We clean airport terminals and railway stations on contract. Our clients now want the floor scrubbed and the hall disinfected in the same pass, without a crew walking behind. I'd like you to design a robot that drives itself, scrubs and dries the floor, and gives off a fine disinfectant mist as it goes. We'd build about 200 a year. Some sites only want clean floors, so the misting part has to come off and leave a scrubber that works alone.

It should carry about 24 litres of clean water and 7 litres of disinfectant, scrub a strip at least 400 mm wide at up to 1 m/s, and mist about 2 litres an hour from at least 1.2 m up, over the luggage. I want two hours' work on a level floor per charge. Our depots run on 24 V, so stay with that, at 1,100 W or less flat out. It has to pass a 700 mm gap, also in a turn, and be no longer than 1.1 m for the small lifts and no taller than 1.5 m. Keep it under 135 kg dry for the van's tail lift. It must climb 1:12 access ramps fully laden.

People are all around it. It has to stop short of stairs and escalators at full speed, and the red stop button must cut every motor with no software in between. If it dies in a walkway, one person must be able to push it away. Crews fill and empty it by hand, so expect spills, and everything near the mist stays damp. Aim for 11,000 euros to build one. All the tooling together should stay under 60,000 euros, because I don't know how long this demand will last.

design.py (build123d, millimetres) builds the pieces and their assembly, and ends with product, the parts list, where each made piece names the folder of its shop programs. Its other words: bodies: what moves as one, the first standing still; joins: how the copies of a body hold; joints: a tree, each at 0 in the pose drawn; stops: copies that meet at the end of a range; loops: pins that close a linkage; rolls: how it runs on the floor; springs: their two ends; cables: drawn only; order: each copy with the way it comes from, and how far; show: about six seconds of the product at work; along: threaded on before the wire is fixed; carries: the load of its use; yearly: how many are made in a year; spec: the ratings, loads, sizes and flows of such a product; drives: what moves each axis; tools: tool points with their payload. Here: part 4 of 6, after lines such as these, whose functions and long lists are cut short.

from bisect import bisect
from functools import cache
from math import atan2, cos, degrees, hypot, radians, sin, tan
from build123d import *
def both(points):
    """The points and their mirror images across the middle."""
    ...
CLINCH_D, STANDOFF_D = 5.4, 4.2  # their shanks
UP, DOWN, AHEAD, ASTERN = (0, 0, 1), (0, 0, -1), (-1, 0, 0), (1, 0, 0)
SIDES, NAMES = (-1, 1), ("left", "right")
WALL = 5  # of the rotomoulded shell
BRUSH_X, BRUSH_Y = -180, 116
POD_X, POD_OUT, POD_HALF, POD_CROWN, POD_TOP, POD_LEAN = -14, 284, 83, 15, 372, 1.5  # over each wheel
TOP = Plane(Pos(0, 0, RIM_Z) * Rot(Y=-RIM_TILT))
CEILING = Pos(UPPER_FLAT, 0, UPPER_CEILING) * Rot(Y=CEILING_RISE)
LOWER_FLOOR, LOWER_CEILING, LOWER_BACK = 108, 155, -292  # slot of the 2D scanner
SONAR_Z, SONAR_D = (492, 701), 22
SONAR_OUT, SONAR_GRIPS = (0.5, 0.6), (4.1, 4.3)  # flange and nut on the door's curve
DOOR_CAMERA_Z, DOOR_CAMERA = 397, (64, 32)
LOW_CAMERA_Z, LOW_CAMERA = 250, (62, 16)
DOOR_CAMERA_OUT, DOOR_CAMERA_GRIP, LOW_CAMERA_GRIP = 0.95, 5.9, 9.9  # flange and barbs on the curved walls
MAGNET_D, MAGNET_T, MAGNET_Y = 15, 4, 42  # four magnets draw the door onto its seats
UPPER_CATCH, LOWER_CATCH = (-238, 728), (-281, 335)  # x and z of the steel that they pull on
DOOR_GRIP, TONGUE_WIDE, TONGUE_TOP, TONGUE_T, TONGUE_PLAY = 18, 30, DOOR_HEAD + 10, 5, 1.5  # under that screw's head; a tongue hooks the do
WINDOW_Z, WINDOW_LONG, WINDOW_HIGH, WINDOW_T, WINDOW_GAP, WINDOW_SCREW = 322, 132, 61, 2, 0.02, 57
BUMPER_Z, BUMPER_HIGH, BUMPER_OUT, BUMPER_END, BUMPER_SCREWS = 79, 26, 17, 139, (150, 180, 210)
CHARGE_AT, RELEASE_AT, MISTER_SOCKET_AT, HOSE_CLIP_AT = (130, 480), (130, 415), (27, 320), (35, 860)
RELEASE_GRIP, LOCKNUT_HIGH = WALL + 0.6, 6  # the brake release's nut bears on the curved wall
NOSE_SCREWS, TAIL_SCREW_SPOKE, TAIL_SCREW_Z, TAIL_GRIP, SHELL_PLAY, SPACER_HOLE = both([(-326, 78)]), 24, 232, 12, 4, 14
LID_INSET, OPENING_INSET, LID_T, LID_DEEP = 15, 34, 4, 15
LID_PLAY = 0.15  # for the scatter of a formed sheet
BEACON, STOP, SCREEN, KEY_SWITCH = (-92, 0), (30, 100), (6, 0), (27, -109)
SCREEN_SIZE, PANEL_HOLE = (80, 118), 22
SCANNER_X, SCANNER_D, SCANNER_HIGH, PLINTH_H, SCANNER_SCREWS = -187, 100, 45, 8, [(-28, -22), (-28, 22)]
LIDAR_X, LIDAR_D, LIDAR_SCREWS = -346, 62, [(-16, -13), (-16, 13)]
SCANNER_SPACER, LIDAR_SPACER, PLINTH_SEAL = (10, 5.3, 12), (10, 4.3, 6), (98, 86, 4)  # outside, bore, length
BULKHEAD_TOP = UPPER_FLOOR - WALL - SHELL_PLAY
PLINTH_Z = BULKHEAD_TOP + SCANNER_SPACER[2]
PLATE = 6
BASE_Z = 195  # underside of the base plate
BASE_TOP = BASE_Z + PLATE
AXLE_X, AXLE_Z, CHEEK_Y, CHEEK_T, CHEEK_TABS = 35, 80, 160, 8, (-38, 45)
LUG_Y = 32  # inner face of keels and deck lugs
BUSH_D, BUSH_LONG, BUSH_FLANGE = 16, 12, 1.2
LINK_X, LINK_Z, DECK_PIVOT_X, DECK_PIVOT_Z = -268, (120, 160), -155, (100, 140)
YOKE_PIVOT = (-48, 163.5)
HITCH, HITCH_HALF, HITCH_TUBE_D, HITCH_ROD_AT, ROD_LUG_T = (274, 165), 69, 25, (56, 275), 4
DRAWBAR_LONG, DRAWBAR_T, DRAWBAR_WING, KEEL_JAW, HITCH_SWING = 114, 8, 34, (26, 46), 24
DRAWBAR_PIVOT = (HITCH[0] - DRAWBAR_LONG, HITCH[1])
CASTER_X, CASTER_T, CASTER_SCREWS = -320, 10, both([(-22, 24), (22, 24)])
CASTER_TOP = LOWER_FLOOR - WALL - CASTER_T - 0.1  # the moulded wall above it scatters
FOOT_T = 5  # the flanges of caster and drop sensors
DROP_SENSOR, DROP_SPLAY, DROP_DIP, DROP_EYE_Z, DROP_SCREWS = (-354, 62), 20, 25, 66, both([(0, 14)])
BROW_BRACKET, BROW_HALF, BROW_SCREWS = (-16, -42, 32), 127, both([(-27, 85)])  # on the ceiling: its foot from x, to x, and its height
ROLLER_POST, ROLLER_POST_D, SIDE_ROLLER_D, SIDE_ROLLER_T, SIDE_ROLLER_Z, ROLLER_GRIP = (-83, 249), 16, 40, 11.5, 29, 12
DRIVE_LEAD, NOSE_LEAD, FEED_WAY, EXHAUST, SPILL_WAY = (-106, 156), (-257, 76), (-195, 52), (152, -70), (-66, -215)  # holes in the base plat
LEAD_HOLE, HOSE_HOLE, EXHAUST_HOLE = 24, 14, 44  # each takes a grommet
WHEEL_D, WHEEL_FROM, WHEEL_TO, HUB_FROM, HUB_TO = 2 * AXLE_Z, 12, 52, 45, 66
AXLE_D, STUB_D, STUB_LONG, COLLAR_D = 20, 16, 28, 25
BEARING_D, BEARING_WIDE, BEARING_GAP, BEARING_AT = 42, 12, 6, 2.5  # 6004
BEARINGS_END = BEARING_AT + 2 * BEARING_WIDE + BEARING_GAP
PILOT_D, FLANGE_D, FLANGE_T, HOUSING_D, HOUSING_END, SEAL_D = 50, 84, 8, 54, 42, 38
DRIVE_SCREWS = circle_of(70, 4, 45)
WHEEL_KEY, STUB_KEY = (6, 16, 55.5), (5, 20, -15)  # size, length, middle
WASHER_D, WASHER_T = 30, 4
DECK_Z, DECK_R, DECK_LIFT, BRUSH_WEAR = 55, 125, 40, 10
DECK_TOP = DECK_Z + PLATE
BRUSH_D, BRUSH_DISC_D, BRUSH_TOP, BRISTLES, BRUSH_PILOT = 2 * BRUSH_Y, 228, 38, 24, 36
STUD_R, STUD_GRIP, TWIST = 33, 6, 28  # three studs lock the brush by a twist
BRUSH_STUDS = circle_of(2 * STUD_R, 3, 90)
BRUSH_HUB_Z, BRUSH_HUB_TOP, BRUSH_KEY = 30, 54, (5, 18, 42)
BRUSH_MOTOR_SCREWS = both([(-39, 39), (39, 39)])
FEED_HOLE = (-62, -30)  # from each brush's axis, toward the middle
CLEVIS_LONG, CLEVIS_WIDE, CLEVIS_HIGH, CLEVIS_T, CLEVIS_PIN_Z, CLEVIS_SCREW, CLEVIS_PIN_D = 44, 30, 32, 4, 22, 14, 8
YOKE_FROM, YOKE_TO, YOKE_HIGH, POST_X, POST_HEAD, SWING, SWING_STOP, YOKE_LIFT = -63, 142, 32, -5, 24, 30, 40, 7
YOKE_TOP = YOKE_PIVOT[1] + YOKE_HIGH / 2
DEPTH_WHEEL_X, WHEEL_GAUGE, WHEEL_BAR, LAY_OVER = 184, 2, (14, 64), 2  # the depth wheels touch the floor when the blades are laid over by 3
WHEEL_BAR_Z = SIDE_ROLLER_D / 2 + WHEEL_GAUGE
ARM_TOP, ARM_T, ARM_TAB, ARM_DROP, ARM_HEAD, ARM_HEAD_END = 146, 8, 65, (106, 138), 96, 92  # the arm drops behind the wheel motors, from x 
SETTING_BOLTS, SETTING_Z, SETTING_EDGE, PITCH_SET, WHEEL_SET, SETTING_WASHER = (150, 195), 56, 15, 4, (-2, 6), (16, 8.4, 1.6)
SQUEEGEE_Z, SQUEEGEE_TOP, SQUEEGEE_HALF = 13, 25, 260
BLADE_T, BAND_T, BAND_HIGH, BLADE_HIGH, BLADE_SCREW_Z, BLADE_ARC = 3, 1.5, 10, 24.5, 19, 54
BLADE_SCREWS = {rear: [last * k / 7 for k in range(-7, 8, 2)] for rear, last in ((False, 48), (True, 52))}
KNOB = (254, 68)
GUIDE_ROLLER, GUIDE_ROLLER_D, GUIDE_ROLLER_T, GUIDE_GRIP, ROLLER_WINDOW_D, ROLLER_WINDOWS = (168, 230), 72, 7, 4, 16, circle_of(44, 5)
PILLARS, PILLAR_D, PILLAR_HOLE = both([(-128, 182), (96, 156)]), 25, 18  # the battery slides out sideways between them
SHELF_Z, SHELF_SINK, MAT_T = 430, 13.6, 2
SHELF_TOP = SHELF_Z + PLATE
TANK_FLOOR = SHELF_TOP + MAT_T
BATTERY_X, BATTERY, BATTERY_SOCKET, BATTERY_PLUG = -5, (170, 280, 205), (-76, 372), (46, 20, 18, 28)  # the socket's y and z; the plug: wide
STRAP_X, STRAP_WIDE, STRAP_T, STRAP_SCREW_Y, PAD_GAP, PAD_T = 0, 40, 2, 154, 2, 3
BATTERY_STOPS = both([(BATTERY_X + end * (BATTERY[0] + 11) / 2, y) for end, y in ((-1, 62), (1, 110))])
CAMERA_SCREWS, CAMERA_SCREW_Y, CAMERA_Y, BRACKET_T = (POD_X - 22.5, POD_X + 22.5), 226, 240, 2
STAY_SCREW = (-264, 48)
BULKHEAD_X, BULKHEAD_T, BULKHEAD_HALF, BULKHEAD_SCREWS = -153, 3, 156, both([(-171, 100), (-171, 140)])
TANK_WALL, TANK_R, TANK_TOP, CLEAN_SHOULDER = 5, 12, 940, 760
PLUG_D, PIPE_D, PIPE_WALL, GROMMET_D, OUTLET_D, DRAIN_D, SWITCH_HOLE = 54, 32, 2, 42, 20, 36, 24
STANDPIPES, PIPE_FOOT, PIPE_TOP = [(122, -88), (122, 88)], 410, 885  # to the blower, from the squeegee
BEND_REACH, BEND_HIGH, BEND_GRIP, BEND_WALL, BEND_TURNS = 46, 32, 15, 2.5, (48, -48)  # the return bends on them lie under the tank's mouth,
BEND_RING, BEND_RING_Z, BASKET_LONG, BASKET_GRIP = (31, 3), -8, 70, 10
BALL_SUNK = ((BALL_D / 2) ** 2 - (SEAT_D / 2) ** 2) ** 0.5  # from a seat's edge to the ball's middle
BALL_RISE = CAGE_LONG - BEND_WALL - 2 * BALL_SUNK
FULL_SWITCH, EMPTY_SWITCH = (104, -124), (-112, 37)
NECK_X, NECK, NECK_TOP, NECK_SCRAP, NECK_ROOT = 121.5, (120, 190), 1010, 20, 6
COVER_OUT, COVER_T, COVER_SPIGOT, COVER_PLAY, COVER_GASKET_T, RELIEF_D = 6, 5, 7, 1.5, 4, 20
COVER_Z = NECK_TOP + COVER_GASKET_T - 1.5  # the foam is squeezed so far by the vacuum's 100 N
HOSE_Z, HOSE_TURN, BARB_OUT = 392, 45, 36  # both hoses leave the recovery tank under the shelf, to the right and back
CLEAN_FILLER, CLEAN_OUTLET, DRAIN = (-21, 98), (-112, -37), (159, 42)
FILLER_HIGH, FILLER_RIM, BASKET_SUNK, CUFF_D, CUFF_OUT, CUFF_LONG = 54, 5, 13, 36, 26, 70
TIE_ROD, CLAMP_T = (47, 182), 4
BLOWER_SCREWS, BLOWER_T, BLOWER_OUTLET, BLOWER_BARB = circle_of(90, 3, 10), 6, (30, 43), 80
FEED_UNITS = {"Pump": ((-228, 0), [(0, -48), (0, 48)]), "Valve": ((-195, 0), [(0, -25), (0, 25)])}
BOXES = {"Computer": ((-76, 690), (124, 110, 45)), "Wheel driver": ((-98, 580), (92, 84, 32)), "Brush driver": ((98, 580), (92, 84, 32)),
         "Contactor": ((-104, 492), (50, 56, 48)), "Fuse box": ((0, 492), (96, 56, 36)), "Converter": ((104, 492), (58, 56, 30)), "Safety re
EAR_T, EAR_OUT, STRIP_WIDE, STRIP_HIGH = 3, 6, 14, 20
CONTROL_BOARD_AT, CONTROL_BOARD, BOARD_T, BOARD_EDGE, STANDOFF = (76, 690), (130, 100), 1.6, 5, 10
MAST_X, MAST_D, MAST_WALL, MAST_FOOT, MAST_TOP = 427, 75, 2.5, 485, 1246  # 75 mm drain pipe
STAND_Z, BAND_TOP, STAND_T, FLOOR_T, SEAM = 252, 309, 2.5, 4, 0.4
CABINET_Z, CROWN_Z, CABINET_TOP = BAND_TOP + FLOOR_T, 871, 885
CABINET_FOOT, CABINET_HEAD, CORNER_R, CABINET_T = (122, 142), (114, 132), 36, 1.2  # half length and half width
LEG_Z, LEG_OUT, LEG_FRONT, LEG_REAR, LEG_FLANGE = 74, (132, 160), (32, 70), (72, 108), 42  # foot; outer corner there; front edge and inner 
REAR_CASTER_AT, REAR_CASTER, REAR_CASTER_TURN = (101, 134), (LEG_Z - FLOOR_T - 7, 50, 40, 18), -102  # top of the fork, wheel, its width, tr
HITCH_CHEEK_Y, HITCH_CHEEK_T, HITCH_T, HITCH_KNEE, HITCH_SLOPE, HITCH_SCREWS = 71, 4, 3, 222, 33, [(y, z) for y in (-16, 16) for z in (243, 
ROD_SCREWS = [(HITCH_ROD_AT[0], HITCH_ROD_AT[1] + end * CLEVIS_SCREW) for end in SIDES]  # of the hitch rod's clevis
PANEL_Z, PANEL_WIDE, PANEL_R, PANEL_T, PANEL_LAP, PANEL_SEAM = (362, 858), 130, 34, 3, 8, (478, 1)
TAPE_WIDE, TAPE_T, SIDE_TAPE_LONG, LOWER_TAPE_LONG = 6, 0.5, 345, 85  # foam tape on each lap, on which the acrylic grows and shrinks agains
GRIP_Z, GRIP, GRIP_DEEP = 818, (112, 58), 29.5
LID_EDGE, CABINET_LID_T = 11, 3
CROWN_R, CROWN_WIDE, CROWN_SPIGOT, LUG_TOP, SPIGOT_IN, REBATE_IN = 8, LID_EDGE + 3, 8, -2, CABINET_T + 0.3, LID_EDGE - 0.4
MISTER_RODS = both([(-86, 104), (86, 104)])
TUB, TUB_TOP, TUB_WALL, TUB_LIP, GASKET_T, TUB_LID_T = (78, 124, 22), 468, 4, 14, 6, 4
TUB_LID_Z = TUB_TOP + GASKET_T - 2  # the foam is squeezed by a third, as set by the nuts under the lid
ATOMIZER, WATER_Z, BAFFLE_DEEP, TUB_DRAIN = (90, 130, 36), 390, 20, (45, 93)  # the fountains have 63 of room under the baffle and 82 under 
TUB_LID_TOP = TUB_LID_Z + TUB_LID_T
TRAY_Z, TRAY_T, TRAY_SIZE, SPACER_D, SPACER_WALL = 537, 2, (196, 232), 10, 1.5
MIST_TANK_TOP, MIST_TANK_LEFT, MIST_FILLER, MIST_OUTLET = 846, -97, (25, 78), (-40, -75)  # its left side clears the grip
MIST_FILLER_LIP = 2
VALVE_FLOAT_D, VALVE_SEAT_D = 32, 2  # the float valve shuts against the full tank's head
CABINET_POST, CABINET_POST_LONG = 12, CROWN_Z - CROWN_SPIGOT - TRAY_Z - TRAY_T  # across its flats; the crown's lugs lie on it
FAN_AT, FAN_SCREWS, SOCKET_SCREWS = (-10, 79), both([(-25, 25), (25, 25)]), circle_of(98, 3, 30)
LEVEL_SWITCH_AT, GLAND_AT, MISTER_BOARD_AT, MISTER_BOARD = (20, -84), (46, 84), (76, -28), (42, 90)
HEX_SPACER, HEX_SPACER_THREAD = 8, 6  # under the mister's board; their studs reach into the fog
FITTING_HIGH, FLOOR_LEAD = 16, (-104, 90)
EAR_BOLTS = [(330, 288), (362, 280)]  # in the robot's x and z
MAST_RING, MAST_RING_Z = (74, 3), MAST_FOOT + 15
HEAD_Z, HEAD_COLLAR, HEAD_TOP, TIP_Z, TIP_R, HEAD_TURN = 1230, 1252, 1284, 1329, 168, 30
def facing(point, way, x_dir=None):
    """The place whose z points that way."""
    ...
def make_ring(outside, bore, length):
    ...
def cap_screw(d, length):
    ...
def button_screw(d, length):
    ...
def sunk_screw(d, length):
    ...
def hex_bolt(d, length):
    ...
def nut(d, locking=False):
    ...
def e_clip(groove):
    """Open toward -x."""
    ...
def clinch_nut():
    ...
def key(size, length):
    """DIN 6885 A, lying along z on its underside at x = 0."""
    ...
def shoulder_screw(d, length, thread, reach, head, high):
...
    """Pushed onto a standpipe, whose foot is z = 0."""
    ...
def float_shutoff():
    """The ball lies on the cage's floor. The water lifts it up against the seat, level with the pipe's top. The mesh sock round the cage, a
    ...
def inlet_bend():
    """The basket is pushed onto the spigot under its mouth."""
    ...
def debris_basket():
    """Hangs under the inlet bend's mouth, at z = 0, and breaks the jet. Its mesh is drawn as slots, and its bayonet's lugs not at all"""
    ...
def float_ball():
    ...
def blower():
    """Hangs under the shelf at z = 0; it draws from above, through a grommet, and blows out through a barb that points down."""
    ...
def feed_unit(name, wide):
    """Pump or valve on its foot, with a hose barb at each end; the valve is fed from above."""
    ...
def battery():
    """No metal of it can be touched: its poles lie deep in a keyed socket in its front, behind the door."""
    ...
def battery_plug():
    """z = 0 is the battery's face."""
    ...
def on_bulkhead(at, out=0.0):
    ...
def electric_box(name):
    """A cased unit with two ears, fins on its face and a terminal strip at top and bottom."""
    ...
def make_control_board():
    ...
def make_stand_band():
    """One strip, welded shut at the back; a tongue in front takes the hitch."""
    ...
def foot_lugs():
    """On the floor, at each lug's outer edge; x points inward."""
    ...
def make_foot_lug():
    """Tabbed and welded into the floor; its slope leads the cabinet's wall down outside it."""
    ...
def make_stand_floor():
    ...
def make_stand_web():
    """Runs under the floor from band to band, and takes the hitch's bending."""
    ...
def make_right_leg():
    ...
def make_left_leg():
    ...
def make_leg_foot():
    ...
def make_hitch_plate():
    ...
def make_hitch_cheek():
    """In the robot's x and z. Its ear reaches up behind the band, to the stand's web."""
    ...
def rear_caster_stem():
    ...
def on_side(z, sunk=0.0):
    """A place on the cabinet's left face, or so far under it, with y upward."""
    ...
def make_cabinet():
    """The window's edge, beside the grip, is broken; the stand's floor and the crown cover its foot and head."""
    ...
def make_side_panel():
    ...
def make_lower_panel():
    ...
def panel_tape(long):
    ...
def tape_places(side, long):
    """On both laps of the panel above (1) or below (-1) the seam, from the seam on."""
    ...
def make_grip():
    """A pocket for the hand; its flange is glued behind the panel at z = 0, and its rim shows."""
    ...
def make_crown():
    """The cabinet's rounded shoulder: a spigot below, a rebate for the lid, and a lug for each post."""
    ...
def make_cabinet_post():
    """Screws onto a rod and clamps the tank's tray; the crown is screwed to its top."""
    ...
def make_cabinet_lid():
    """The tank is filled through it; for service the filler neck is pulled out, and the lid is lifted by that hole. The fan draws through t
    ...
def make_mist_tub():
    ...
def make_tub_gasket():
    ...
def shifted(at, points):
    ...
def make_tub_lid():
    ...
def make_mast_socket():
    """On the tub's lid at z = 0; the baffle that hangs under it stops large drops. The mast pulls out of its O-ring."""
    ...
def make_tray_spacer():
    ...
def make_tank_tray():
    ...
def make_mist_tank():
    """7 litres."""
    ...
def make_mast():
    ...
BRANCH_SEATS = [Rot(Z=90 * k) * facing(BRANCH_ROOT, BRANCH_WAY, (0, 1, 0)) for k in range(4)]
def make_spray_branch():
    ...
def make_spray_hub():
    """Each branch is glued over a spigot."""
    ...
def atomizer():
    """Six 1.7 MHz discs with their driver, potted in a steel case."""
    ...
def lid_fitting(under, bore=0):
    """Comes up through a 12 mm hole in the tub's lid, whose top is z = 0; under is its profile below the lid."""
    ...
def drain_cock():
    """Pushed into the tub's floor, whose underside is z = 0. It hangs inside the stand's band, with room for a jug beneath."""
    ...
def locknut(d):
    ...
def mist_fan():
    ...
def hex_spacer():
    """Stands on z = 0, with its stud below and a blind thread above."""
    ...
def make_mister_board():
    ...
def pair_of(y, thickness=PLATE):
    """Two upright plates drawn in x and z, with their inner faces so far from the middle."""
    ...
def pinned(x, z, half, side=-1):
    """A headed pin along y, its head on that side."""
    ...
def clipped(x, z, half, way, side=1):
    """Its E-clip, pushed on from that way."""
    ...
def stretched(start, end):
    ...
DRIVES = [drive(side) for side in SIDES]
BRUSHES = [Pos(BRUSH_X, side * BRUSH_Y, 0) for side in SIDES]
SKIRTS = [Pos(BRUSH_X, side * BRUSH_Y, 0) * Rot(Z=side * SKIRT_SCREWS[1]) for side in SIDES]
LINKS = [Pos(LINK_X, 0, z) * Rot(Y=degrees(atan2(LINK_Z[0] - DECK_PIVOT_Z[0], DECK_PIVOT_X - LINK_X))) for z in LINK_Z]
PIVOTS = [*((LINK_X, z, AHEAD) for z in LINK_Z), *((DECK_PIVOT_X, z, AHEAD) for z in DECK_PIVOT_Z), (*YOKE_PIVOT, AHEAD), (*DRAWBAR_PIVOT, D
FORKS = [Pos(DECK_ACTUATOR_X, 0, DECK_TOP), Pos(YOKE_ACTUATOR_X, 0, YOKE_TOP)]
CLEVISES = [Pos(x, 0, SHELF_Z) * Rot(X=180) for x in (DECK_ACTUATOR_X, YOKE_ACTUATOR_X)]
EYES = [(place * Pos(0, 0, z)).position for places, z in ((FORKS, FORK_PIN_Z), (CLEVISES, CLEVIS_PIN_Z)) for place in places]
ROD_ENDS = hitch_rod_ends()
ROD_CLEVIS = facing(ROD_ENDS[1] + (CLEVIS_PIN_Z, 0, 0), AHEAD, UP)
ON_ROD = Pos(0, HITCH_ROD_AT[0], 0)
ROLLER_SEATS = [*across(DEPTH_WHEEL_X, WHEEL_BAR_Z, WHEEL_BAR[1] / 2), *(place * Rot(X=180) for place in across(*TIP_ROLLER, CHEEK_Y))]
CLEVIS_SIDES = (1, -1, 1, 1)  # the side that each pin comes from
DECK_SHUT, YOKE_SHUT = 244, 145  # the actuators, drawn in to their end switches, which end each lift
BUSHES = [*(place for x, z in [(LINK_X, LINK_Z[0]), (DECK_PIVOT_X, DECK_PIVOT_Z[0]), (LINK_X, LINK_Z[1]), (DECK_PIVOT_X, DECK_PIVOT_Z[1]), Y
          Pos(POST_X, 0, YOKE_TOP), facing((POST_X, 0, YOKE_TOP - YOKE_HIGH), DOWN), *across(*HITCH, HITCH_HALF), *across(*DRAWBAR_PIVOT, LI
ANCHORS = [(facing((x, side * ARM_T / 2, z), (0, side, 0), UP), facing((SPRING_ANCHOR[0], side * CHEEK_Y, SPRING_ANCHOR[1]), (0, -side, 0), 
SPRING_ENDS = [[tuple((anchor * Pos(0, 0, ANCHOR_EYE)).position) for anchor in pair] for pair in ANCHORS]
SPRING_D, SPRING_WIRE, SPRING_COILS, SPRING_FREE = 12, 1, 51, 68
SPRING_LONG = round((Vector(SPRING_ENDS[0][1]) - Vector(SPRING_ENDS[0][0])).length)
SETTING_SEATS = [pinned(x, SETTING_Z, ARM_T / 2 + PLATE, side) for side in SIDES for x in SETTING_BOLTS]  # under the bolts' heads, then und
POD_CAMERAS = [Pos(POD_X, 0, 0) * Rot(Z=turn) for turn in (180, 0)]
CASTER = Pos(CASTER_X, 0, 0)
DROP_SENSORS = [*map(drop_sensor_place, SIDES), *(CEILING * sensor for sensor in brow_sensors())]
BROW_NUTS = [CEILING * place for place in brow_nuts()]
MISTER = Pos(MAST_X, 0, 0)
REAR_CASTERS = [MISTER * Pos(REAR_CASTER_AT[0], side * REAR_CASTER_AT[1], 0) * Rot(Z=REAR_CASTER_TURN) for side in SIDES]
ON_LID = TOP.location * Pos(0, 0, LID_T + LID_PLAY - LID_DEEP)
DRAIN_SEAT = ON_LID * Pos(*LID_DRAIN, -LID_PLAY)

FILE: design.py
SONARS = [DOOR.location * Pos(on_door(0, z)) * Pos(0, 0, out) for z, out in zip(SONAR_Z, SONAR_OUT)]
ON_TUB, WATER = MISTER * Pos(0, 0, TUB_LID_TOP), WATER_Z - TUB_LID_TOP
CATCHES = [facing((x, 0, z), AHEAD, UP) for x, z in (UPPER_CATCH, LOWER_CATCH)]
SIDE_PANEL = MISTER * on_side(sum(PANEL_Z) / 2, CABINET_T + PANEL_T + TAPE_T)
HEAD = MISTER * Pos(0, 0, HEAD_Z) * Rot(Z=HEAD_TURN)
ROD_LONG, TIE_ROD_LONG, CROWN_WASHER, WINDOW_WASHER = 250, 530, (12, 6.4, 1.6), (7, 3.2, 0.5)
WINDOW_HOLES = [on_pod(side, end * WINDOW_SCREW) for side in SIDES for end in SIDES]
WINDOW_BACKS = [hole * facing((0, 0, -WALL - 0.15), DOWN) for hole in WINDOW_HOLES]
CHARGE, RELEASE, MISTER_SOCKET = SIDE_FITTINGS = [on_skin(*at, 0.03) for at in (CHARGE_AT, RELEASE_AT, MISTER_SOCKET_AT)]
FITTING_GRIPS, MISTER_PLUG = (WALL + 0.6, RELEASE_GRIP, WALL + 0.7), 48  # their nuts bear on the curved wall
HOSE_CLIP = on_skin(*HOSE_CLIP_AT, -0.03)
CUFF = HOSE_CLIP * Pos(0, 0, CUFF_OUT) * Rot(X=-90)
# the shell's inserts: for the nose screws, the lid and the hose clip
INSERTS = [*(facing((x, y, LOWER_FLOOR), DOWN) for x, y in NOSE_SCREWS), *(TOP.location * Pos(x, y, -WALL) for x, y in lid_screws()), HOSE_CLIP * Pos(0, 0, -WALL - 0.2)]
BENDS = [Pos(*at, PIPE_TOP) * Rot(Z=turn) for at, turn in zip(STANDPIPES, BEND_TURNS)]
BALL = BENDS[0] * Pos(BEND_REACH, 0, -BALL_SUNK - BALL_RISE)
FILLER_TOP = Pos(*CLEAN_FILLER, TANK_TOP + FILLER_HIGH + FILLER_RIM)
BATTERY_FACE = facing((BATTERY_X - BATTERY[0] / 2, *BATTERY_SOCKET), AHEAD, (0, -1, 0))
BAND_FRONT = MAST_X - CABINET_FOOT[0]
EAR_PLACES = [facing((x, side * (HITCH_CHEEK_Y + HITCH_CHEEK_T), z), (0, side, 0)) for side in SIDES for x, z in EAR_BOLTS]


def caster_axle(sizes):
    return Pos(sizes[3], 0, sizes[1] / 2) * Rot(X=90)


def make_centring_spring():
    return make_ring(SPRING_D, SPRING_D - 2 * SPRING_WIRE, SPRING_LONG)


def copies(shape, places):
    return [place * shape for place in places]


def at_height(points, z, way=UP):
    return [facing((x, y, z), way) for x, y in points]


if __name__ == "__main__":
    assembly = Compound(children=[
        Pos(0, 0, BASE_Z) * make_base_plate(),  # Base plate-1
        *copies(make_cheek(), pair_of(CHEEK_Y, CHEEK_T)),  # Cheek
        *copies(make_keel(), pair_of(LUG_Y)),  # Keel
        Pos(0, 0, CASTER_TOP) * make_caster_plate(),  # Caster plate-1
        *copies(make_tail_tab(), map(tail_tab, SIDES)),  # Tail tab
        *copies(make_rod_lug(), [ON_ROD * place for place in pair_of(CLEVIS_WIDE / 2 - ROD_LUG_T, ROD_LUG_T)]),  # Rod lug
        Pos(ROD_ENDS[0]) * hitch_rod(),  # Hitch rod-1
        Pos(DRAWBAR_PIVOT[0], 0, DRAWBAR_PIVOT[1] - DRAWBAR_T / 2) * make_drawbar(),  # Drawbar-1
        Pos(DRAWBAR_PIVOT[0], 0, DRAWBAR_PIVOT[1]) * Rot(X=90) * make_drawbar_eye(),  # Drawbar eye-1
        Pos(HITCH[0], 0, HITCH[1]) * Rot(X=90) * make_hitch_tube(),  # Hitch tube-1
        *copies(make_bush(), BUSHES),  # Bush
        *copies(make_pivot_pin(), [pinned(x, z, LUG_Y + PLATE) for x, z, _ in PIVOTS]),  # Pivot pin
        *copies(e_clip(9), [*(clipped(x, z, LUG_Y + PLATE, way) for x, z, way in PIVOTS), clipped(*HITCH, HITCH_CHEEK_Y + HITCH_CHEEK_T, DOWN),
                            facing((POST_X, 0, YOKE_TOP + BUSH_FLANGE + 0.1), UP, AHEAD)]),  # Pin clip
        *copies(make_roller_post(), at_height(both([ROLLER_POST]), BASE_Z)),  # Roller post
        *copies(button_screw(8, 20), at_height(both([ROLLER_POST]), BASE_TOP)),  # Post screw
        *copies(make_side_roller(), at_height(both([ROLLER_POST]), SIDE_ROLLER_Z) + [seat * Pos(0, 0, (ROLLER_GRIP - SIDE_ROLLER_T) / 2) for seat in ROLLER_SEATS]),  # Side roller
        *copies(shoulder_screw(8, ROLLER_GRIP, 6, 9, 14, 3), ROLLER_SEATS),  # Wheel screw
        *copies(e_clip(6), [clipped(eye.X, eye.Z, CLEVIS_WIDE / 2, way, -side) for eye, way, side in zip(EYES, (ASTERN, ASTERN, AHEAD, ASTERN), CLEVIS_SIDES)]
                + [facing((x, y, SIDE_ROLLER_Z - 1), UP, AHEAD) for x, y in both([ROLLER_POST])]
                + [ON_ROD * clipped(eye.X, eye.Z, CLEVIS_WIDE / 2, UP, -side) for eye, side in zip(ROD_ENDS, SIDES)]),  # Small clip

        *copies(wheel_gearmotor(), [d * Rot(Z=-side * 90) for d, side in zip(DRIVES, SIDES)]),  # Wheel gearmotor
        *copies(wheel_gear_output(), DRIVES),  # Wheel gear output
        *copies(make_bearing_housing(), DRIVES),  # Bearing housing
        *copies(cap_screw(6, 25), [d * Pos(x, y, CHEEK_T + FLANGE_T) for d in DRIVES for x, y in DRIVE_SCREWS]),  # Housing screw
        *copies(make_axle(), DRIVES),  # Axle
        *copies(make_ring(27, AXLE_D, BEARING_WIDE), [d * Pos(0, 0, z) for d in DRIVES for z in (BEARING_AT, BEARINGS_END - BEARING_WIDE)]),  # Bearing inner ring
        *copies(make_ring(BEARING_D, 27.1, BEARING_WIDE), [d * Pos(0, 0, z) for d in DRIVES for z in (BEARING_AT, BEARINGS_END - BEARING_WIDE)]),  # Bearing outer ring
        *copies(make_inner_spacer(), [d * Pos(0, 0, BEARING_AT + BEARING_WIDE) for d in DRIVES]),  # Inner spacer
        *copies(make_outer_spacer(), [d * Pos(0, 0, BEARING_AT + BEARING_WIDE) for d in DRIVES]),  # Outer spacer
        *copies(make_seal_sleeve(), [d * Pos(0, 0, BEARINGS_END) for d in DRIVES]),  # Seal sleeve
        *copies(lip_seal(), [d * Pos(0, 0, HOUSING_END - 7.5) for d in DRIVES]),  # Lip seal
        *copies(key(*STUB_KEY[:2]), [d * seated_key(STUB_D, STUB_KEY) for d in DRIVES]),  # Stub key
        *copies(key(*WHEEL_KEY[:2]), [d * seated_key(AXLE_D, WHEEL_KEY) for d in DRIVES]),  # Wheel key
        *copies(drive_wheel(), DRIVES),  # Drive wheel
        *copies(make_end_washer(), [d * Pos(0, 0, HUB_TO) for d in DRIVES] + [b * facing((0, 0, BRUSH_HUB_Z), DOWN) for b in BRUSHES]),  # End washer
        *copies(cap_screw(8, 20), [d * Pos(0, 0, HUB_TO + WASHER_T) for d in DRIVES] + [b * facing((0, 0, BRUSH_HUB_Z - WASHER_T), DOWN) for b in BRUSHES]),  # End screw
        CASTER * front_caster_plate(),  # Front caster plate-1
        CASTER * caster_fork(*FRONT_CASTER),  # Front caster fork-1
        CASTER * caster_axle(FRONT_CASTER) * caster_wheel(*FRONT_CASTER[1:3]),  # Front caster wheel-1
        *copies(cap_screw(6, 12), at_height(shifted((CASTER_X, 0), CASTER_SCREWS), CASTER_TOP - FOOT_T, DOWN)),  # Caster screw
        *copies(drop_sensor(), DROP_SENSORS),  # Drop sensor
        *copies(cap_screw(4, 12), [sensor * place for sensor in DROP_SENSORS for place in at_height(DROP_SCREWS, -FOOT_T, DOWN)]),  # Drop sensor screw

        Pos(0, 0, DECK_Z) * make_deck_plate(),  # Deck plate-1
        *copies(make_deck_lug(), [Pos(DECK_PIVOT_X, 0, 0) * place for place in pair_of(LUG_Y)]),  # Deck lug
        *copies(make_deck_link(), LINKS),  # Deck link
        *copies(make_float_fork(), FORKS),  # Float fork
        *copies(make_slider(), map(Pos, EYES[:2])),  # Slider
        *copies(make_pressure_spring(), [fork * Pos(0, 0, CLEVIS_T) for fork in FORKS]),  # Pressure spring
        *copies(make_clevis(), [*CLEVISES, ROD_CLEVIS]),  # Clevis
        *copies(cap_screw(5, 10), [place * Pos(end * CLEVIS_SCREW, 0, CLEVIS_T) for place in FORKS + CLEVISES for end in SIDES]),  # Clevis screw
        *copies(make_clevis_pin(), [pinned(eye.X, eye.Z, CLEVIS_WIDE / 2, side) for eye, side in zip(EYES, CLEVIS_SIDES)]
                + [ON_ROD * pinned(eye.X, eye.Z, CLEVIS_WIDE / 2, side) for eye, side in zip(ROD_ENDS, SIDES)]),  # Clevis pin
        Pos(EYES[2]) * Rot(Z=180) * actuator_case(DECK_SHUT),  # Deck actuator-1
        Pos(EYES[0]) * actuator_rod(DECK_SHUT),  # Deck actuator rod-1
        *copies(brush_gearmotor(), BRUSHES),  # Brush gearmotor
        *copies(brush_gear_output(), BRUSHES),  # Brush gear output
        *copies(cap_screw(6, 16), [b * Pos(x, y, DECK_TOP + 10) for b in BRUSHES for x, y in BRUSH_MOTOR_SCREWS]),  # Brush motor screw
        *copies(key(*BRUSH_KEY[:2]), [b * seated_key(STUB_D, BRUSH_KEY) for b in BRUSHES]),  # Brush key
        *copies(make_brush_hub(), BRUSHES),  # Brush hub
        *copies(brush(), [b * Rot(Z=side * TWIST) for b, side in zip(BRUSHES, SIDES)]),  # Brush
        *copies(shoulder_screw(8, STUD_GRIP, 6, 9, 14, 3), [b * place for b in BRUSHES for place in at_height(BRUSH_STUDS, BRUSH_TOP, DOWN)]),  # Brush stud
        *copies(splash_skirt(), SKIRTS),  # Splash skirt

        *copies(button_screw(5, 12), at_height(both(shifted((BRUSH_X, BRUSH_Y), skirt_screws())), DECK_TOP)),  # Skirt screw

        Pos(YOKE_PIVOT[0], 0, YOKE_PIVOT[1]) * make_yoke(),  # Yoke-1
        Pos(EYES[3]) * actuator_case(YOKE_SHUT),  # Squeegee actuator-1
        Pos(EYES[1]) * actuator_rod(YOKE_SHUT),  # Squeegee actuator rod-1
        facing((POST_X + SWING_STOP, 0, YOKE_TOP - YOKE_HIGH), DOWN) * cap_screw(6, 12),  # Swing stop-1
        facing((POST_X, 0, ARM_TOP - ARM_T), DOWN) * make_swing_post(),  # Swing post-1
        Pos(0, 0, ARM_TOP - ARM_T) * make_arm_head(),  # Arm head-1
        Pos(0, ARM_T / 2, 0) * Rot(X=90) * make_trailing_arm(),  # Trailing arm-1
        pair_of(ARM_T / 2)[0] * make_pitch_lug(),  # Pitch lug-1
        Pos(0, 0, SQUEEGEE_TOP) * make_squeegee_bracket(),  # Squeegee bracket-1
        pair_of(ARM_T / 2)[1] * make_wheel_carrier(),  # Wheel carrier-1
        *copies(make_ring(*SETTING_WASHER), SETTING_SEATS),  # Setting washer
        *copies(hex_bolt(8, 35), [seat * Pos(0, 0, SETTING_WASHER[2]) for seat in SETTING_SEATS[:2]]),  # Setting bolt
        *copies(nut(8, True), [seat * Pos(0, 0, SETTING_WASHER[2]) for seat in SETTING_SEATS[2:]]),  # Setting nut
        Pos(DEPTH_WHEEL_X, 0, WHEEL_BAR_Z) * Rot(X=90) * make_wheel_bar(),  # Wheel bar-1
        *copies(spring_anchor(), [anchor for pair in zip(*ANCHORS) for anchor in pair]),  # Spring anchor
        *copies(make_centring_spring(), [stretched(a, b) for a, b in SPRING_ENDS]),  # Centring spring
        make_squeegee_body(),  # Squeegee body-1
        make_front_blade(),  # Front blade-1
        make_rear_blade(),  # Rear blade-1
        make_front_band(),  # Front band-1
        make_rear_band(),  # Rear band-1
        *copies(button_screw(4, 12), [on_arc(rear, a, BLADE_T + BAND_T + 0.02) for rear, angles in BLADE_SCREWS.items() for a in angles]),  # Blade screw
        ELBOW * make_suction_elbow(),  # Suction elbow-1
        *copies(cap_screw(4, 8), ELBOW_SCREWS),  # Elbow screw
        *copies(star_knob(), at_height(both([KNOB]), SQUEEGEE_TOP + PLATE)),  # Knob
        *copies(make_guide_roller(), at_height(both([GUIDE_ROLLER]), SQUEEGEE_TOP + 0.1)),  # Guide roller
        *copies(shoulder_screw(8, GUIDE_GRIP, 6, 9, 14, 3), at_height(both([GUIDE_ROLLER]), SQUEEGEE_TOP)),  # Roller screw

        Pos(BATTERY_X, 0, BASE_TOP) * battery(),  # Battery-1
        BATTERY_FACE * battery_plug(),  # Battery plug-1
        Pos(STRAP_X, 0, BASE_TOP) * make_battery_strap(),  # Battery strap-1
        *copies(cap_screw(6, 8), at_height(both([(STRAP_X, STRAP_SCREW_Y)]), BASE_TOP + STRAP_T)),  # Strap screw
        *copies(strap_pad(), at_height(both([(STRAP_X, BATTERY[1] / 2 - 22)]), BASE_TOP + BATTERY[2] + PAD_GAP)),  # Strap pad
        *copies(cap_screw(6, 6), at_height(BATTERY_STOPS, BASE_TOP)),  # Battery stop
        *copies(make_pillar(), at_height(PILLARS, BASE_TOP)),  # Pillar
        *copies(cap_screw(6, 16), at_height(PILLARS, BASE_Z, DOWN)),  # Pillar screw
        Pos(0, 0, SHELF_Z) * make_shelf(),  # Shelf-1
        *copies(sunk_screw(6, 16), at_height(PILLARS, SHELF_TOP - 0.1)),  # Shelf screw
        *copies(cap_screw(6, 10), at_height(BULKHEAD_SCREWS, SHELF_TOP + BULKHEAD_T)),  # Bulkhead screw
        Pos(*STANDPIPES[0], SHELF_Z) * blower(),  # Blower-1
        *copies(cap_screw(5, 12), at_height(shifted(STANDPIPES[0], BLOWER_SCREWS), SHELF_Z - BLOWER_T, DOWN)),  # Blower screw
        Pos(*FEED_UNITS["Pump"][0], BASE_TOP) * feed_unit("Pump", 36),  # Pump-1
        Pos(*FEED_UNITS["Valve"][0], BASE_TOP) * feed_unit("Valve", 24),  # Valve-1
        *copies(cap_screw(4, 8), at_height([p for at, screws in FEED_UNITS.values() for p in shifted(at, screws)], BASE_TOP + EAR_T)),  # Feed screw
        *copies(plate_grommet(LEAD_HOLE, 18), at_height(both([DRIVE_LEAD, NOSE_LEAD]) + [SPILL_WAY], BASE_Z)),  # Cable grommet
        *copies(plate_grommet(HOSE_HOLE, 8), at_height(both([FEED_WAY]), BASE_Z) + at_height(both(shifted((BRUSH_X, BRUSH_Y), [FEED_HOLE])), DECK_Z)),  # Hose grommet
        Pos(*EXHAUST, BASE_Z) * plate_grommet(EXHAUST_HOLE, 36),  # Exhaust grommet-1
        make_door_stay(),  # Door stay-1
        *copies(make_camera_bracket(), POD_CAMERAS),  # Camera bracket
        *copies(cap_screw(5, 8), at_height(both([(x, CAMERA_SCREW_Y) for x in CAMERA_SCREWS]) + both([STAY_SCREW]), BASE_TOP + BRACKET_T)),  # Bracket screw
        *copies(depth_camera(), [c * facing((0, CAMERA_Y, WINDOW_Z), (0, 1, 0), ASTERN) for c in POD_CAMERAS]),  # Depth camera
        *copies(cap_screw(3, 5), [c * facing((x - POD_X, CAMERA_Y - BRACKET_T, WINDOW_Z), (0, -1, 0)) for c in POD_CAMERAS for x in CAMERA_SCREWS]),  # Camera screw
        make_bulkhead(),  # Bulkhead-1
        on_bulkhead(BOXES["Computer"][0]) * electric_box("Computer"),  # Computer-1
        on_bulkhead(BOXES["Wheel driver"][0]) * electric_box("Wheel driver"),  # Wheel driver-1
        on_bulkhead(BOXES["Brush driver"][0]) * electric_box("Brush driver"),  # Brush driver-1
        on_bulkhead(BOXES["Contactor"][0]) * electric_box("Contactor"),  # Contactor-1
        on_bulkhead(BOXES["Fuse box"][0]) * electric_box("Fuse box"),  # Fuse box-1
        on_bulkhead(BOXES["Converter"][0]) * electric_box("Converter"),  # Converter-1
        on_bulkhead(BOXES["Safety relay"][0]) * electric_box("Safety relay"),  # Safety relay-1
        *copies(clinch_nut(), [on_bulkhead(at, -BULKHEAD_T) * Rot(X=180) for name in BOXES for at in box_screws(name)] + [CATCHES[1] * facing((0, 0, -BRACKET_T), DOWN)]
                + BROW_NUTS),  # Clinch nut
        *copies(cap_screw(4, 8), [on_bulkhead(at, EAR_T) for name in BOXES for at in box_screws(name)]),  # Unit screw
        on_bulkhead(CONTROL_BOARD_AT, STANDOFF - BULKHEAD_T) * make_control_board(),  # Control board-1
        *copies(make_ring(STANDOFF_D, 3, STANDOFF), [on_bulkhead(CONTROL_BOARD_AT, -BULKHEAD_T) * Pos(x, y) for x, y in board_screws(CONTROL_BOARD)]),  # Standoff
        *copies(hex_spacer(), [ON_TUB * Pos(at) for at in shifted(MISTER_BOARD_AT, board_screws(MISTER_BOARD))]),  # Hex spacer
        *copies(cap_screw(3, 6), [on_bulkhead(CONTROL_BOARD_AT, STANDOFF - BULKHEAD_T + BOARD_T) * Pos(x, y) for x, y in board_screws(CONTROL_BOARD)]
                + [ON_TUB * Pos(x, y, HEX_SPACER + BOARD_T) for x, y in shifted(MISTER_BOARD_AT, board_screws(MISTER_BOARD))]),  # Board screw
        Pos(0, 0, SHELF_TOP) * make_tank_mat(),  # Tank mat-1
        make_clean_tank(),  # Clean tank-1
        make_recovery_tank(),  # Recovery tank-1
        *copies(tank_outlet(OUTLET_D, 8), [Pos(*CLEAN_OUTLET, TANK_FLOOR), MISTER * Pos(*MIST_OUTLET, TRAY_Z + TRAY_T)]),  # Tank outlet
        Pos(*DRAIN, TANK_FLOOR) * Rot(Z=HOSE_TURN) * drain_outlet(),  # Drain outlet-1
        Pos(*STANDPIPES[1], PIPE_FOOT) * Rot(Z=HOSE_TURN) * hose_elbow(),  # Hose elbow-1
        *copies(pipe_grommet(), at_height(STANDPIPES, TANK_FLOOR) + at_height(STANDPIPES[:1], SHELF_Z, DOWN)),  # Pipe grommet
        *copies(make_standpipe(), at_height(STANDPIPES, PIPE_FOOT)),  # Standpipe
        BENDS[0] * float_shutoff(),  # Float shutoff-1
        BALL * float_ball(),  # Float ball-1
        BENDS[1] * inlet_bend(),  # Inlet bend-1
        BENDS[1] * Pos(BEND_REACH, 0, 0) * debris_basket(),  # Debris basket-1
        *copies(o_ring(*BEND_RING), [bend * Pos(0, 0, BEND_RING_Z) for bend in BENDS]),  # Bend ring
        Pos(*FULL_SWITCH, TANK_TOP) * float_switch(100),  # Full switch-1
        facing((*EMPTY_SWITCH, TANK_FLOOR), DOWN) * float_switch(32),  # Empty switch-1
        Pos(NECK_X, 0, COVER_Z) * make_tank_cover(),  # Tank cover-1
        Pos(NECK_X, 0, COVER_Z - COVER_GASKET_T) * make_cover_gasket(),  # Cover gasket-1
        Pos(NECK_X, 0, COVER_Z + COVER_T) * relief_valve(),  # Relief valve-1
        Pos(*CLEAN_FILLER, TANK_TOP) * filler_neck(),  # Filler neck-1
        FILLER_TOP * Pos(0, 0, -BASKET_SUNK) * strainer(),  # Strainer-1
        FILLER_TOP * vented_plug(PLUG_D),  # Vented plug-1
        *copies(threaded_rod(6, TIE_ROD_LONG), at_height(both([TIE_ROD]), SHELF_Z + TIE_ROD_LONG)),  # Tie rod
        Pos(0, 0, TANK_TOP) * make_tank_clamp(),  # Tank clamp-1
        *copies(nut(6), at_height(both([TIE_ROD]), SHELF_TOP) + at_height(both([TIE_ROD]), TANK_TOP + CLAMP_T)),  # Tie nut

        make_shell(),  # Shell-1
        CEILING * make_brow_bracket(),  # Brow bracket-1
        *copies(button_screw(4, 10), [CEILING * place for place in at_height(BROW_SCREWS, 0, DOWN)]),  # Brow screw
        bumper(),  # Bumper-1
        *copies(button_screw(4, 12), [on_skin(spoke, BUMPER_Z, WALL + 0.18) * Rot(X=180) for spoke in BUMPER_SCREWS]),  # Bumper screw
        *copies(make_pod_window(), [on_pod(side, 0) for side in SIDES]),  # Pod window
        *copies(button_screw(3, 12), [hole * Pos(0, 0, WINDOW_T + WINDOW_GAP) for hole in WINDOW_HOLES]),  # Window screw
        *copies(make_ring(*WINDOW_WASHER), WINDOW_BACKS),  # Window washer
        *copies(nut(3, True), [back * Pos(0, 0, WINDOW_WASHER[2]) for back in WINDOW_BACKS]),  # Window nut
        CHARGE * panel_socket(12),  # Charging socket-1
        RELEASE * brake_release(),  # Brake release-1
        RELEASE * release_switch(),  # Release switch-1
        MISTER_SOCKET * panel_socket(MISTER_PLUG),  # Mister socket-1
        *copies(flanged_insert(), INSERTS),  # Flanged insert
        HOSE_CLIP * hose_clip(),  # Hose clip-1
        HOSE_CLIP * Pos(0, 0, 4) * button_screw(5, 10),  # Clip screw-1
        CUFF * drain_cuff(),  # Drain cuff-1
        *copies(cap_screw(5, 16), at_height(NOSE_SCREWS, CASTER_TOP, DOWN)),  # Nose screw
        facing((nose_x(0, LOW_CAMERA_Z - LOW_CAMERA[1] / 2 - 2), 0, LOW_CAMERA_Z), AHEAD, (0, -1, 0)) * panel_camera(LOW_CAMERA, 6, LOW_CAMERA_GRIP),  # Low camera-1
        *copies(shoulder_screw(8, TAIL_GRIP, 6, 9, 14, 3), [tail_screw(side) * Pos(0, 0, -TAIL_GRIP) for side in SIDES]),  # Tail screw
        *copies(make_ring(*LIDAR_SPACER), at_height(shifted((LIDAR_X, 0), LIDAR_SCREWS), CASTER_TOP + CASTER_T)),  # Floor scanner spacer
        Pos(LIDAR_X, 0, CASTER_TOP + CASTER_T + LIDAR_SPACER[2]) * lidar(),  # Floor scanner-1
        *copies(button_screw(4, 25), at_height(shifted((LIDAR_X, 0), LIDAR_SCREWS), CASTER_TOP, DOWN)),  # Floor scanner screw
        *copies(make_ring(*SCANNER_SPACER), at_height(shifted((SCANNER_X, 0), SCANNER_SCREWS), BULKHEAD_TOP)),  # Scanner spacer
        Pos(SCANNER_X, 0, PLINTH_Z - PLINTH_SEAL[2]) * make_ring(*PLINTH_SEAL),  # Plinth seal-1
        Pos(SCANNER_X, 0, PLINTH_Z) * make_scanner_plinth(),  # Scanner plinth-1
        Pos(SCANNER_X, 0, PLINTH_Z + PLINTH_H) * scanner(),  # Scanner-1
        Pos(SCANNER_X, 0, PLINTH_Z + PLINTH_H) * scanner_cap(),  # Scanner cap-1
        *copies(cap_screw(5, 30), at_height(shifted((SCANNER_X, 0), SCANNER_SCREWS), BULKHEAD_TOP - BULKHEAD_T, DOWN)),  # Scanner screw
        DOOR.location * make_door(),  # Door-1
        CATCHES[0] * make_upper_door_boss(),  # Upper door boss-1
        CATCHES[1] * make_lower_door_boss(),  # Lower door boss-1
        CATCHES[1] * Pos(0, 0, DOOR_GRIP) * cap_screw(4, 25),  # Door screw-1
        *copies(make_ring(MAGNET_D, 0, MAGNET_T), [catch * Pos(0, side * MAGNET_Y, 0) for catch in CATCHES for side in SIDES]),  # Magnet
        *copies(sonar(), SONARS),  # Sonar
        DOOR.location * Pos(on_door(0, DOOR_CAMERA_Z)) * Pos(0, 0, DOOR_CAMERA_OUT) * Rot(Z=90) * panel_camera(DOOR_CAMERA, 5.5, DOOR_CAMERA_GRIP),  # Door camera-1
        TOP.location * make_top_lid(),  # Top lid-1
        *copies(sunk_screw(5, 12), [TOP.location * Pos(x, y, LID_T - 0.1) for x, y in lid_screws()]),  # Lid screw
        TOP.location * neck_in_lid() * make_neck_collar(),  # Neck collar-1
        DRAIN_SEAT * lid_drain(),  # Lid drain-1
        ON_LID * Pos(BEACON) * beacon_base(),  # Beacon-1
        ON_LID * Pos(BEACON) * beacon_dome(),  # Beacon dome-1
        ON_LID * Pos(STOP) * stop_button(),  # Stop button-1
        ON_LID * Pos(SCREEN) * screen(),  # Screen-1
        ON_LID * Pos(KEY_SWITCH) * Rot(Z=-30) * key_switch(),  # Key switch-1
        *copies(locknut(PANEL_HOLE), [ON_LID * facing((*at, -LID_T - LID_PLAY), DOWN) for at in (BEACON, STOP, KEY_SWITCH)] + [s * facing((0, 0, -grip), DOWN) for s, grip in zip(SONARS, SONAR_GRIPS)]
                + [place * facing((0, 0, -grip), DOWN) for place, grip in zip(SIDE_FITTINGS, FITTING_GRIPS)]),  # Panel nut

        MISTER * make_stand_band(),  # Stand band-1
        MISTER * Pos(0, 0, BAND_TOP) * make_stand_floor(),  # Stand floor-1
        *copies(make_foot_lug(), [MISTER * lug * Pos(0, FLOOR_T / 2, CABINET_Z) * Rot(X=90) for lug in foot_lugs()]),  # Foot lug
        MISTER * Pos(*FLOOR_LEAD, BAND_TOP) * plate_grommet(LEAD_HOLE, 18, FLOOR_T),  # Floor grommet-1
        *copies(make_stand_web(), [MISTER * place for place in pair_of(HITCH_CHEEK_Y - HITCH_CHEEK_T, HITCH_CHEEK_T)]),  # Stand web
        MISTER * make_left_leg(),  # Left leg-1
        MISTER * make_right_leg(),  # Right leg-1
        *copies(make_leg_foot(), [MISTER * Pos(0, 0, LEG_Z) * Rot(X=180), MISTER * Pos(0, 0, LEG_Z - FLOOR_T)]),  # Leg foot
        MISTER * make_hitch_plate(),  # Hitch plate-1
        *copies(make_hitch_cheek(), pair_of(HITCH_CHEEK_Y, HITCH_CHEEK_T)),  # Hitch cheek
        *copies(button_screw(5, 12), [facing((BAND_FRONT - HITCH_T, y, z), AHEAD) for y, z in HITCH_SCREWS]),  # Hitch screw
        *copies(cap_screw(5, 20), [facing((BAND_FRONT - HITCH_T - CLEVIS_T, y, z), AHEAD) for y, z in ROD_SCREWS]),  # Rod screw
        *copies(nut(5, True), [facing((BAND_FRONT + STAND_T, y, z), ASTERN) for y, z in HITCH_SCREWS + ROD_SCREWS]),  # Hitch nut
        *copies(hex_bolt(8, 20), EAR_PLACES),  # Ear bolt
        *copies(nut(8, True), [place * facing((0, 0, -2 * HITCH_CHEEK_T), DOWN) for place in EAR_PLACES]),  # Ear nut
        pinned(*HITCH, HITCH_CHEEK_Y + HITCH_CHEEK_T) * make_hitch_pin(),  # Hitch pin-1
        *copies(rear_caster_stem(), REAR_CASTERS),  # Rear caster stem
        *copies(nut(10, True), [c * Pos(0, 0, LEG_Z) for c in REAR_CASTERS]),  # Lock nut
        *copies(caster_fork(*REAR_CASTER), REAR_CASTERS),  # Rear caster fork
        *copies(caster_wheel(*REAR_CASTER[1:3], twin=True), [c * caster_axle(REAR_CASTER) for c in REAR_CASTERS]),  # Rear caster wheel
        *copies(threaded_rod(6, ROD_LONG), [MISTER * place for place in at_height(MISTER_RODS, BAND_TOP - 9 + ROD_LONG)]),  # Cabinet rod
        *copies(nut(6), [MISTER * place for z, way in ((BAND_TOP, DOWN), (CABINET_Z, UP), (TUB_LID_Z, DOWN)) for place in at_height(MISTER_RODS, z, way)]),  # Cabinet nut
        *copies(make_cabinet_post(), [MISTER * place for place in at_height(MISTER_RODS, TRAY_Z + TRAY_T)]),  # Cabinet post
        *copies(cap_screw(6, 20), [MISTER * place for place in at_height(MISTER_RODS, CROWN_Z + LUG_TOP + CROWN_WASHER[2])]),  # Crown screw

        *copies(make_ring(*CROWN_WASHER), [MISTER * place for place in at_height(MISTER_RODS, CROWN_Z + LUG_TOP)]),  # Crown washer
        MISTER * make_mist_tub(),  # Mist tub-1
        MISTER * Pos(*TUB_DRAIN, CABINET_Z) * drain_cock(),  # Drain cock-1
        MISTER * Pos(0, 0, CABINET_Z + TUB_WALL) * atomizer(),  # Atomizer-1
        MISTER * Pos(0, 0, TUB_TOP) * make_tub_gasket(),  # Tub gasket-1
        MISTER * Pos(0, 0, TUB_LID_Z) * make_tub_lid(),  # Tub lid-1
        ON_TUB * make_mast_socket(),  # Mast socket-1
        MISTER * Pos(0, 0, MAST_RING_Z) * o_ring(*MAST_RING),  # Mast ring-1
        *copies(cap_screw(4, 8), [ON_TUB * Pos(x, y, 4) for x, y in SOCKET_SCREWS]),  # Socket screw
        ON_TUB * Pos(FAN_AT) * mist_fan(),  # Mist fan-1
        *copies(cap_screw(4, 30), [ON_TUB * Pos(x, y, 25) for x, y in shifted(FAN_AT, FAN_SCREWS)]),  # Fan screw
        ON_TUB * Pos(MIST_OUTLET) * lid_fitting([(VALVE_FLOAT_D, WATER - 10), (VALVE_FLOAT_D, WATER + 8), (16, WATER + 12), (16, -6)], VALVE_SEAT_D),  # Float valve-1
        ON_TUB * Pos(LEVEL_SWITCH_AT) * lid_fitting([(24, WATER - 21), (24, WATER + 1), (8, WATER + 1), (8, -8), (20, -6)]),  # Level switch-1
        ON_TUB * Pos(GLAND_AT) * lid_fitting([(15, -18), (15, -6), (20, -6)], 6),  # Cable gland-1
        *copies(locknut(12), [ON_TUB * Pos(at) for at in (MIST_OUTLET, LEVEL_SWITCH_AT, GLAND_AT)]),  # Fitting nut
        ON_TUB * Pos(*MISTER_BOARD_AT, HEX_SPACER) * make_mister_board(),  # Mister board-1
        *copies(make_tray_spacer(), [ON_TUB * Pos(at) for at in MISTER_RODS]),  # Tray spacer
        MISTER * Pos(0, 0, TRAY_Z) * make_tank_tray(),  # Tank tray-1
        MISTER * make_mist_tank(),  # Mist tank-1
        MISTER * make_cabinet(),  # Cabinet-1
        SIDE_PANEL * make_side_panel(),  # Side panel-1
        SIDE_PANEL * make_lower_panel(),  # Lower panel-1
        *copies(panel_tape(SIDE_TAPE_LONG), tape_places(1, SIDE_TAPE_LONG)),  # Side tape
        *copies(panel_tape(LOWER_TAPE_LONG), tape_places(-1, LOWER_TAPE_LONG)),  # Lower tape
        SIDE_PANEL * Pos(0, GRIP_Z - sum(PANEL_Z) / 2, 0) * make_grip(),  # Grip-1
        MISTER * Pos(0, 0, CROWN_Z) * make_crown(),  # Crown-1
        MISTER * Pos(0, 0, CABINET_TOP - CABINET_LID_T) * make_cabinet_lid(),  # Cabinet lid-1
        MISTER * Pos(*MIST_FILLER, MIST_TANK_TOP) * mist_filler(),  # Mist filler-1
        MISTER * Pos(*MIST_FILLER, CABINET_TOP + MIST_FILLER_LIP) * vented_plug(PLUG_D),  # Mist cap-1
        MISTER * Pos(0, 0, MAST_FOOT) * make_mast(),  # Mast-1
        HEAD * make_spray_hub(),  # Spray hub-1
        *copies(make_spray_branch(), [HEAD * place for place in BRANCH_SEATS]),  # Spray branch
    ])


# ---------------------------------------------------------------- the product


def made(name, material, finish):
    return {name: {"folder": name.lower().replace(" ", "_"), "material": material, "finish": finish}}


def unit(name, sold_as, grams, finish="black plastic", material="PA6", **more):
    return {name: {"bought": sold_as, "grams": grams, "finish": finish, "material": material, **more}}


def thread(d, start, end, male=False):
    return {"male": male, "d": d, "pitch": {3: 0.5, 4: 0.7, 5: 0.8, 6: 1, 8: 1.25, 10: 1.5, 12: 1.5, 22: 1}[d], "from": list(start), "to": list(end)}


def tapped(d, points, start, end):
    return [thread(d, (x, y, start), (x, y, end)) for x, y in points]


def each(name, *numbers):
    """Copies by number; two numbers are a run."""
    return [f"{name}-{k}" for k in (range(numbers[0], numbers[1] + 1) if len(numbers) == 2 else numbers)]


STEEL, STAINLESS, ALUMINIUM, ACETAL = "mild steel S235", "stainless steel 304", "aluminium 6061-T6", "acetal (POM)"
FRAME_PAINT, STAND_PAINT, WHITE = "dark grey paint", "#77787b paint", "#f6f6f4 paint"
WHEEL_DRIVE = "brushless servo motor 24 V 200 W, 3000 rpm, with planetary gear 25:1, encoder and spring brake with hand release"
BRUSH_DRIVE = "brushless motor 24 V 150 W, 3000 rpm, with helical gear 11:1"
DECK_DRIVE = "linear actuator 24 V 30 W, 750 N, stroke 100, self-locking, with end switches and Hall sensor"
YOKE_DRIVE = "linear actuator 24 V 30 W, 750 N, stroke 40, self-locking, with end switches and Hall sensor"
FLOAT_NAME = "float shut-off for 32 mm pipe: push-fit return bend, ball 40 in its cage, mesh sock"
INLET_NAME = "push-fit return bend for 32 mm pipe with a twist-off debris basket"
SCANNER_NAME = "3D laser scanner, 16 lines, 12 V 9 W"
FRONT_CASTER_NAME, REAR_CASTER_NAME, BEACON_NAME = "swivel castor 70 mm with top plate and polyurethane tread, 100 kg", "twin-wheel swivel castor 50 mm with M10 stem, 60 kg", "signal beacon 24 V 2 W, IP67"
FITTING_THREAD = [thread(12, (0, 0, -TUB_LID_T), (0, 0, 9), male=True)]
PANEL_THREAD, SOCKET_THREAD = ([thread(PANEL_HOLE, (0, 0, 0), (0, 0, -long), male=True)] for long in (22, 16))
# Screws that turn or shake and have no lock nut are set with thread locker, which is not listed as a join
STANDARD = {"Pin clip": "DIN6799 9", "Small clip": "DIN6799 6", "Post screw": "ISO7380 M8x20", "Housing screw": "ISO4762 M6x25", "Strap screw": "ISO4762 M6x8", "Battery stop": "ISO4762 M6x6",
            "Pillar screw": "ISO4762 M6x16", "Shelf screw": "ISO10642 M6x16", "Bulkhead screw": "ISO4762 M6x10", "Blower screw": "ISO4762 M5x12", "Feed screw": "ISO4762 M4x8",
            "Bracket screw": "ISO4762 M5x8", "Camera screw": "ISO4762 M3x5", "Clinch nut": "CLINCH M4", "Unit screw": "ISO4762 M4x8", "Standoff": "STANDOFF M3x10", "Board screw": "ISO4762 M3x6",
            "Tie rod": "ROD M6x530", "Tie nut": "ISO4032 M6", "Bumper screw": "ISO7380 M4x12", "Window washer": "ISO7089 M3", "Window nut": "ISO10511 M3",
            "Floor scanner screw": "ISO7380 M4x25", "Scanner screw": "ISO4762 M5x30", "Magnet": "MAGNET 15x4", "Door screw": "ISO4762 M4x25", "Rod screw": "ISO4762 M5x20", "Crown screw": "ISO4762 M6x20",
            "Lock nut": "ISO7040 M10", "Hitch screw": "ISO7380 M5x12", "Hitch nut": "ISO7040 M5", "Ear bolt": "ISO4017 M8x20", "Ear nut": "ISO7040 M8",
            "Cabinet rod": "ROD M6x250", "Cabinet nut": "ISO4032 M6", "Crown washer": "ISO7089 M6", "Mast ring": "ORING 74x3", "Bend ring": "ORING 31x3",
            "Bearing inner ring": "BEARING 6004", "Bearing outer ring": "BEARING 6004"}
WET_SCREWS = {"End screw": "ISO4762 M8x20", "Caster screw": "ISO4762 M6x12", "Drop sensor screw": "ISO4762 M4x12", "Clevis screw": "ISO4762 M5x10", "Brush motor screw": "ISO4762 M6x16",
              "Skirt screw": "ISO7380 M5x12", "Swing stop": "ISO4762 M6x12", "Blade screw": "ISO7380 M4x12", "Elbow screw": "ISO4762 M4x8", "Socket screw": "ISO4762 M4x8", "Fan screw": "ISO4762 M4x30",
              "Nose screw": "ISO4762 M5x16", "Lid screw": "ISO10642 M5x12", "Clip screw": "ISO7380 M5x10", "Setting bolt": "ISO4017 M8x35", "Setting washer": "ISO7089 M8", "Setting nut": "ISO7040 M8",
              "Brow screw": "ISO7380 M4x10", "Window screw": "ISO7380 M3x12"}
MADE = [(STEEL, FRAME_PAINT, ["Base plate", "Cheek", "Keel", "Caster plate", "Tail tab", "Rod lug", "Drawbar", "Drawbar eye", "Hitch tube"]),
        (STEEL, "zinc steel", ["Battery strap", "Bulkhead", "Door stay", "Camera bracket", "Brow bracket", "Tank clamp"]),
        (STEEL, STAND_PAINT, ["Stand band", "Stand floor", "Foot lug", "Stand web", "Left leg", "Right leg", "Leg foot", "Hitch plate", "Hitch cheek"]),
        (STAINLESS, "stainless steel", ["Deck plate", "Deck lug", "Arm head", "Trailing arm", "Swing post", "Pitch lug", "Squeegee bracket", "Wheel carrier", "Wheel bar",
                                        "End washer", "Front band", "Rear band", "Centring spring"]),
        ("stainless steel 316", "stainless steel", ["Tub lid", "Tank tray"]),
        ("stainless steel 303", "stainless steel", ["Axle", "Inner spacer", "Outer spacer", "Seal sleeve", "Pivot pin", "Clevis pin", "Roller post"]),
        ("alloy steel 42CrMo4", "zinc steel", ["Hitch pin"]), ("spring steel", "zinc steel", ["Pressure spring"]),
        (ALUMINIUM, "aluminium", ["Bearing housing", "Brush hub", "Deck link", "Yoke", "Squeegee body", "Pillar"]),
        ("aluminium 6063-T6", "aluminium", ["Float fork", "Tray spacer"]), ("aluminium 6063-T6", STAND_PAINT, ["Clevis"]),
        (ACETAL, "white plastic", ["Bush", "Side roller"]), (ACETAL, "#b39b7c plastic", ["Guide roller"]),
        ("rubber NR", "#2f3f9a rubber", ["Front blade", "Rear blade"]), ("rubber EPDM", "black rubber", ["Tank mat"]), ("rubber EPDM", "white rubber", ["Neck collar"]),
        ("foam", "black rubber", ["Tub gasket"]), ("foam", "white rubber", ["Cover gasket"]),
        ("HDPE", "#f6f6f4 plastic", ["Shell"]), ("HDPE", "#e4e6df plastic", ["Clean tank", "Recovery tank", "Mist tank", "Mist tub"]),
        ("ABS", "#f6f6f4 plastic", ["Door", "Top lid", "Tank cover", "Scanner plinth", "Crown", "Spray branch"]), ("acrylic", "#101013 plastic", ["Pod window", "Side panel", "Lower panel"]), ("ABS", "#55565a plastic", ["Cabinet lid"]),
        ("PVC", "#f6f6f4 plastic", ["Mast"]), ("PVC", "grey plastic", ["Standpipe"]), ("steel DC01", WHITE, ["Cabinet"]),
        ("PA12", WHITE, ["Spray hub"]), ("PA12", "black plastic", ["Grip", "Suction elbow", "Upper door boss", "Lower door boss", "Mast socket", "Slider"]),
        ("FR4", "green plastic", ["Control board", "Mister board"])]
PIECES = {
    **{k: v for material, finish, names in MADE for name in names for k, v in made(name, material, finish).items()},
    "Shelf": {**made("Shelf", STEEL, "zinc steel")["Shelf"], "threads": tapped(6, both([TIE_ROD]), 0, PLATE)},
    "Cabinet post": {**made("Cabinet post", ALUMINIUM, "aluminium")["Cabinet post"],
                     "threads": [*tapped(6, [(0, 0)], 0, PILLAR_HOLE - 3), *tapped(6, [(0, 0)], CABINET_POST_LONG, CABINET_POST_LONG - PILLAR_HOLE + 3)]},
    **{name: {"bought": sold_as} for name, sold_as in STANDARD.items()},
    **{name: {"bought": sold_as, "material": STAINLESS, "finish": "stainless steel"} for name, sold_as in WET_SCREWS.items()},
    **unit("Wheel gearmotor", WHEEL_DRIVE, 4600, "black paint", ALUMINIUM, threads=tapped(6, DRIVE_SCREWS, 0, -12)),
    **unit("Wheel gear output", WHEEL_DRIVE, 100, "steel", "alloy steel 42CrMo4"),
    **unit("Lip seal", "shaft seal DIN 3760 25x38x7", 6, "black rubber", "rubber NBR"),
    **unit("Stub key", "parallel key DIN 6885 A 5x5x20", 4, "steel", "steel C45"), **unit("Wheel key", "parallel key DIN 6885 A 6x6x16", 4, "steel", "steel C45"),
    **unit("Brush key", "parallel key DIN 6885 A 5x5x18", 3, "steel", "steel C45"),
    **unit("Drive wheel", "dished drive wheel 160x40, polyurethane tread, keyed bore 20, 250 kg", 2100, "#26262a plastic", ALUMINIUM),
    **unit("Front caster plate", FRONT_CASTER_NAME, 170, "zinc steel", STEEL), **unit("Front caster fork", FRONT_CASTER_NAME, 190, "zinc steel", STEEL), **unit("Front caster wheel", FRONT_CASTER_NAME, 130),
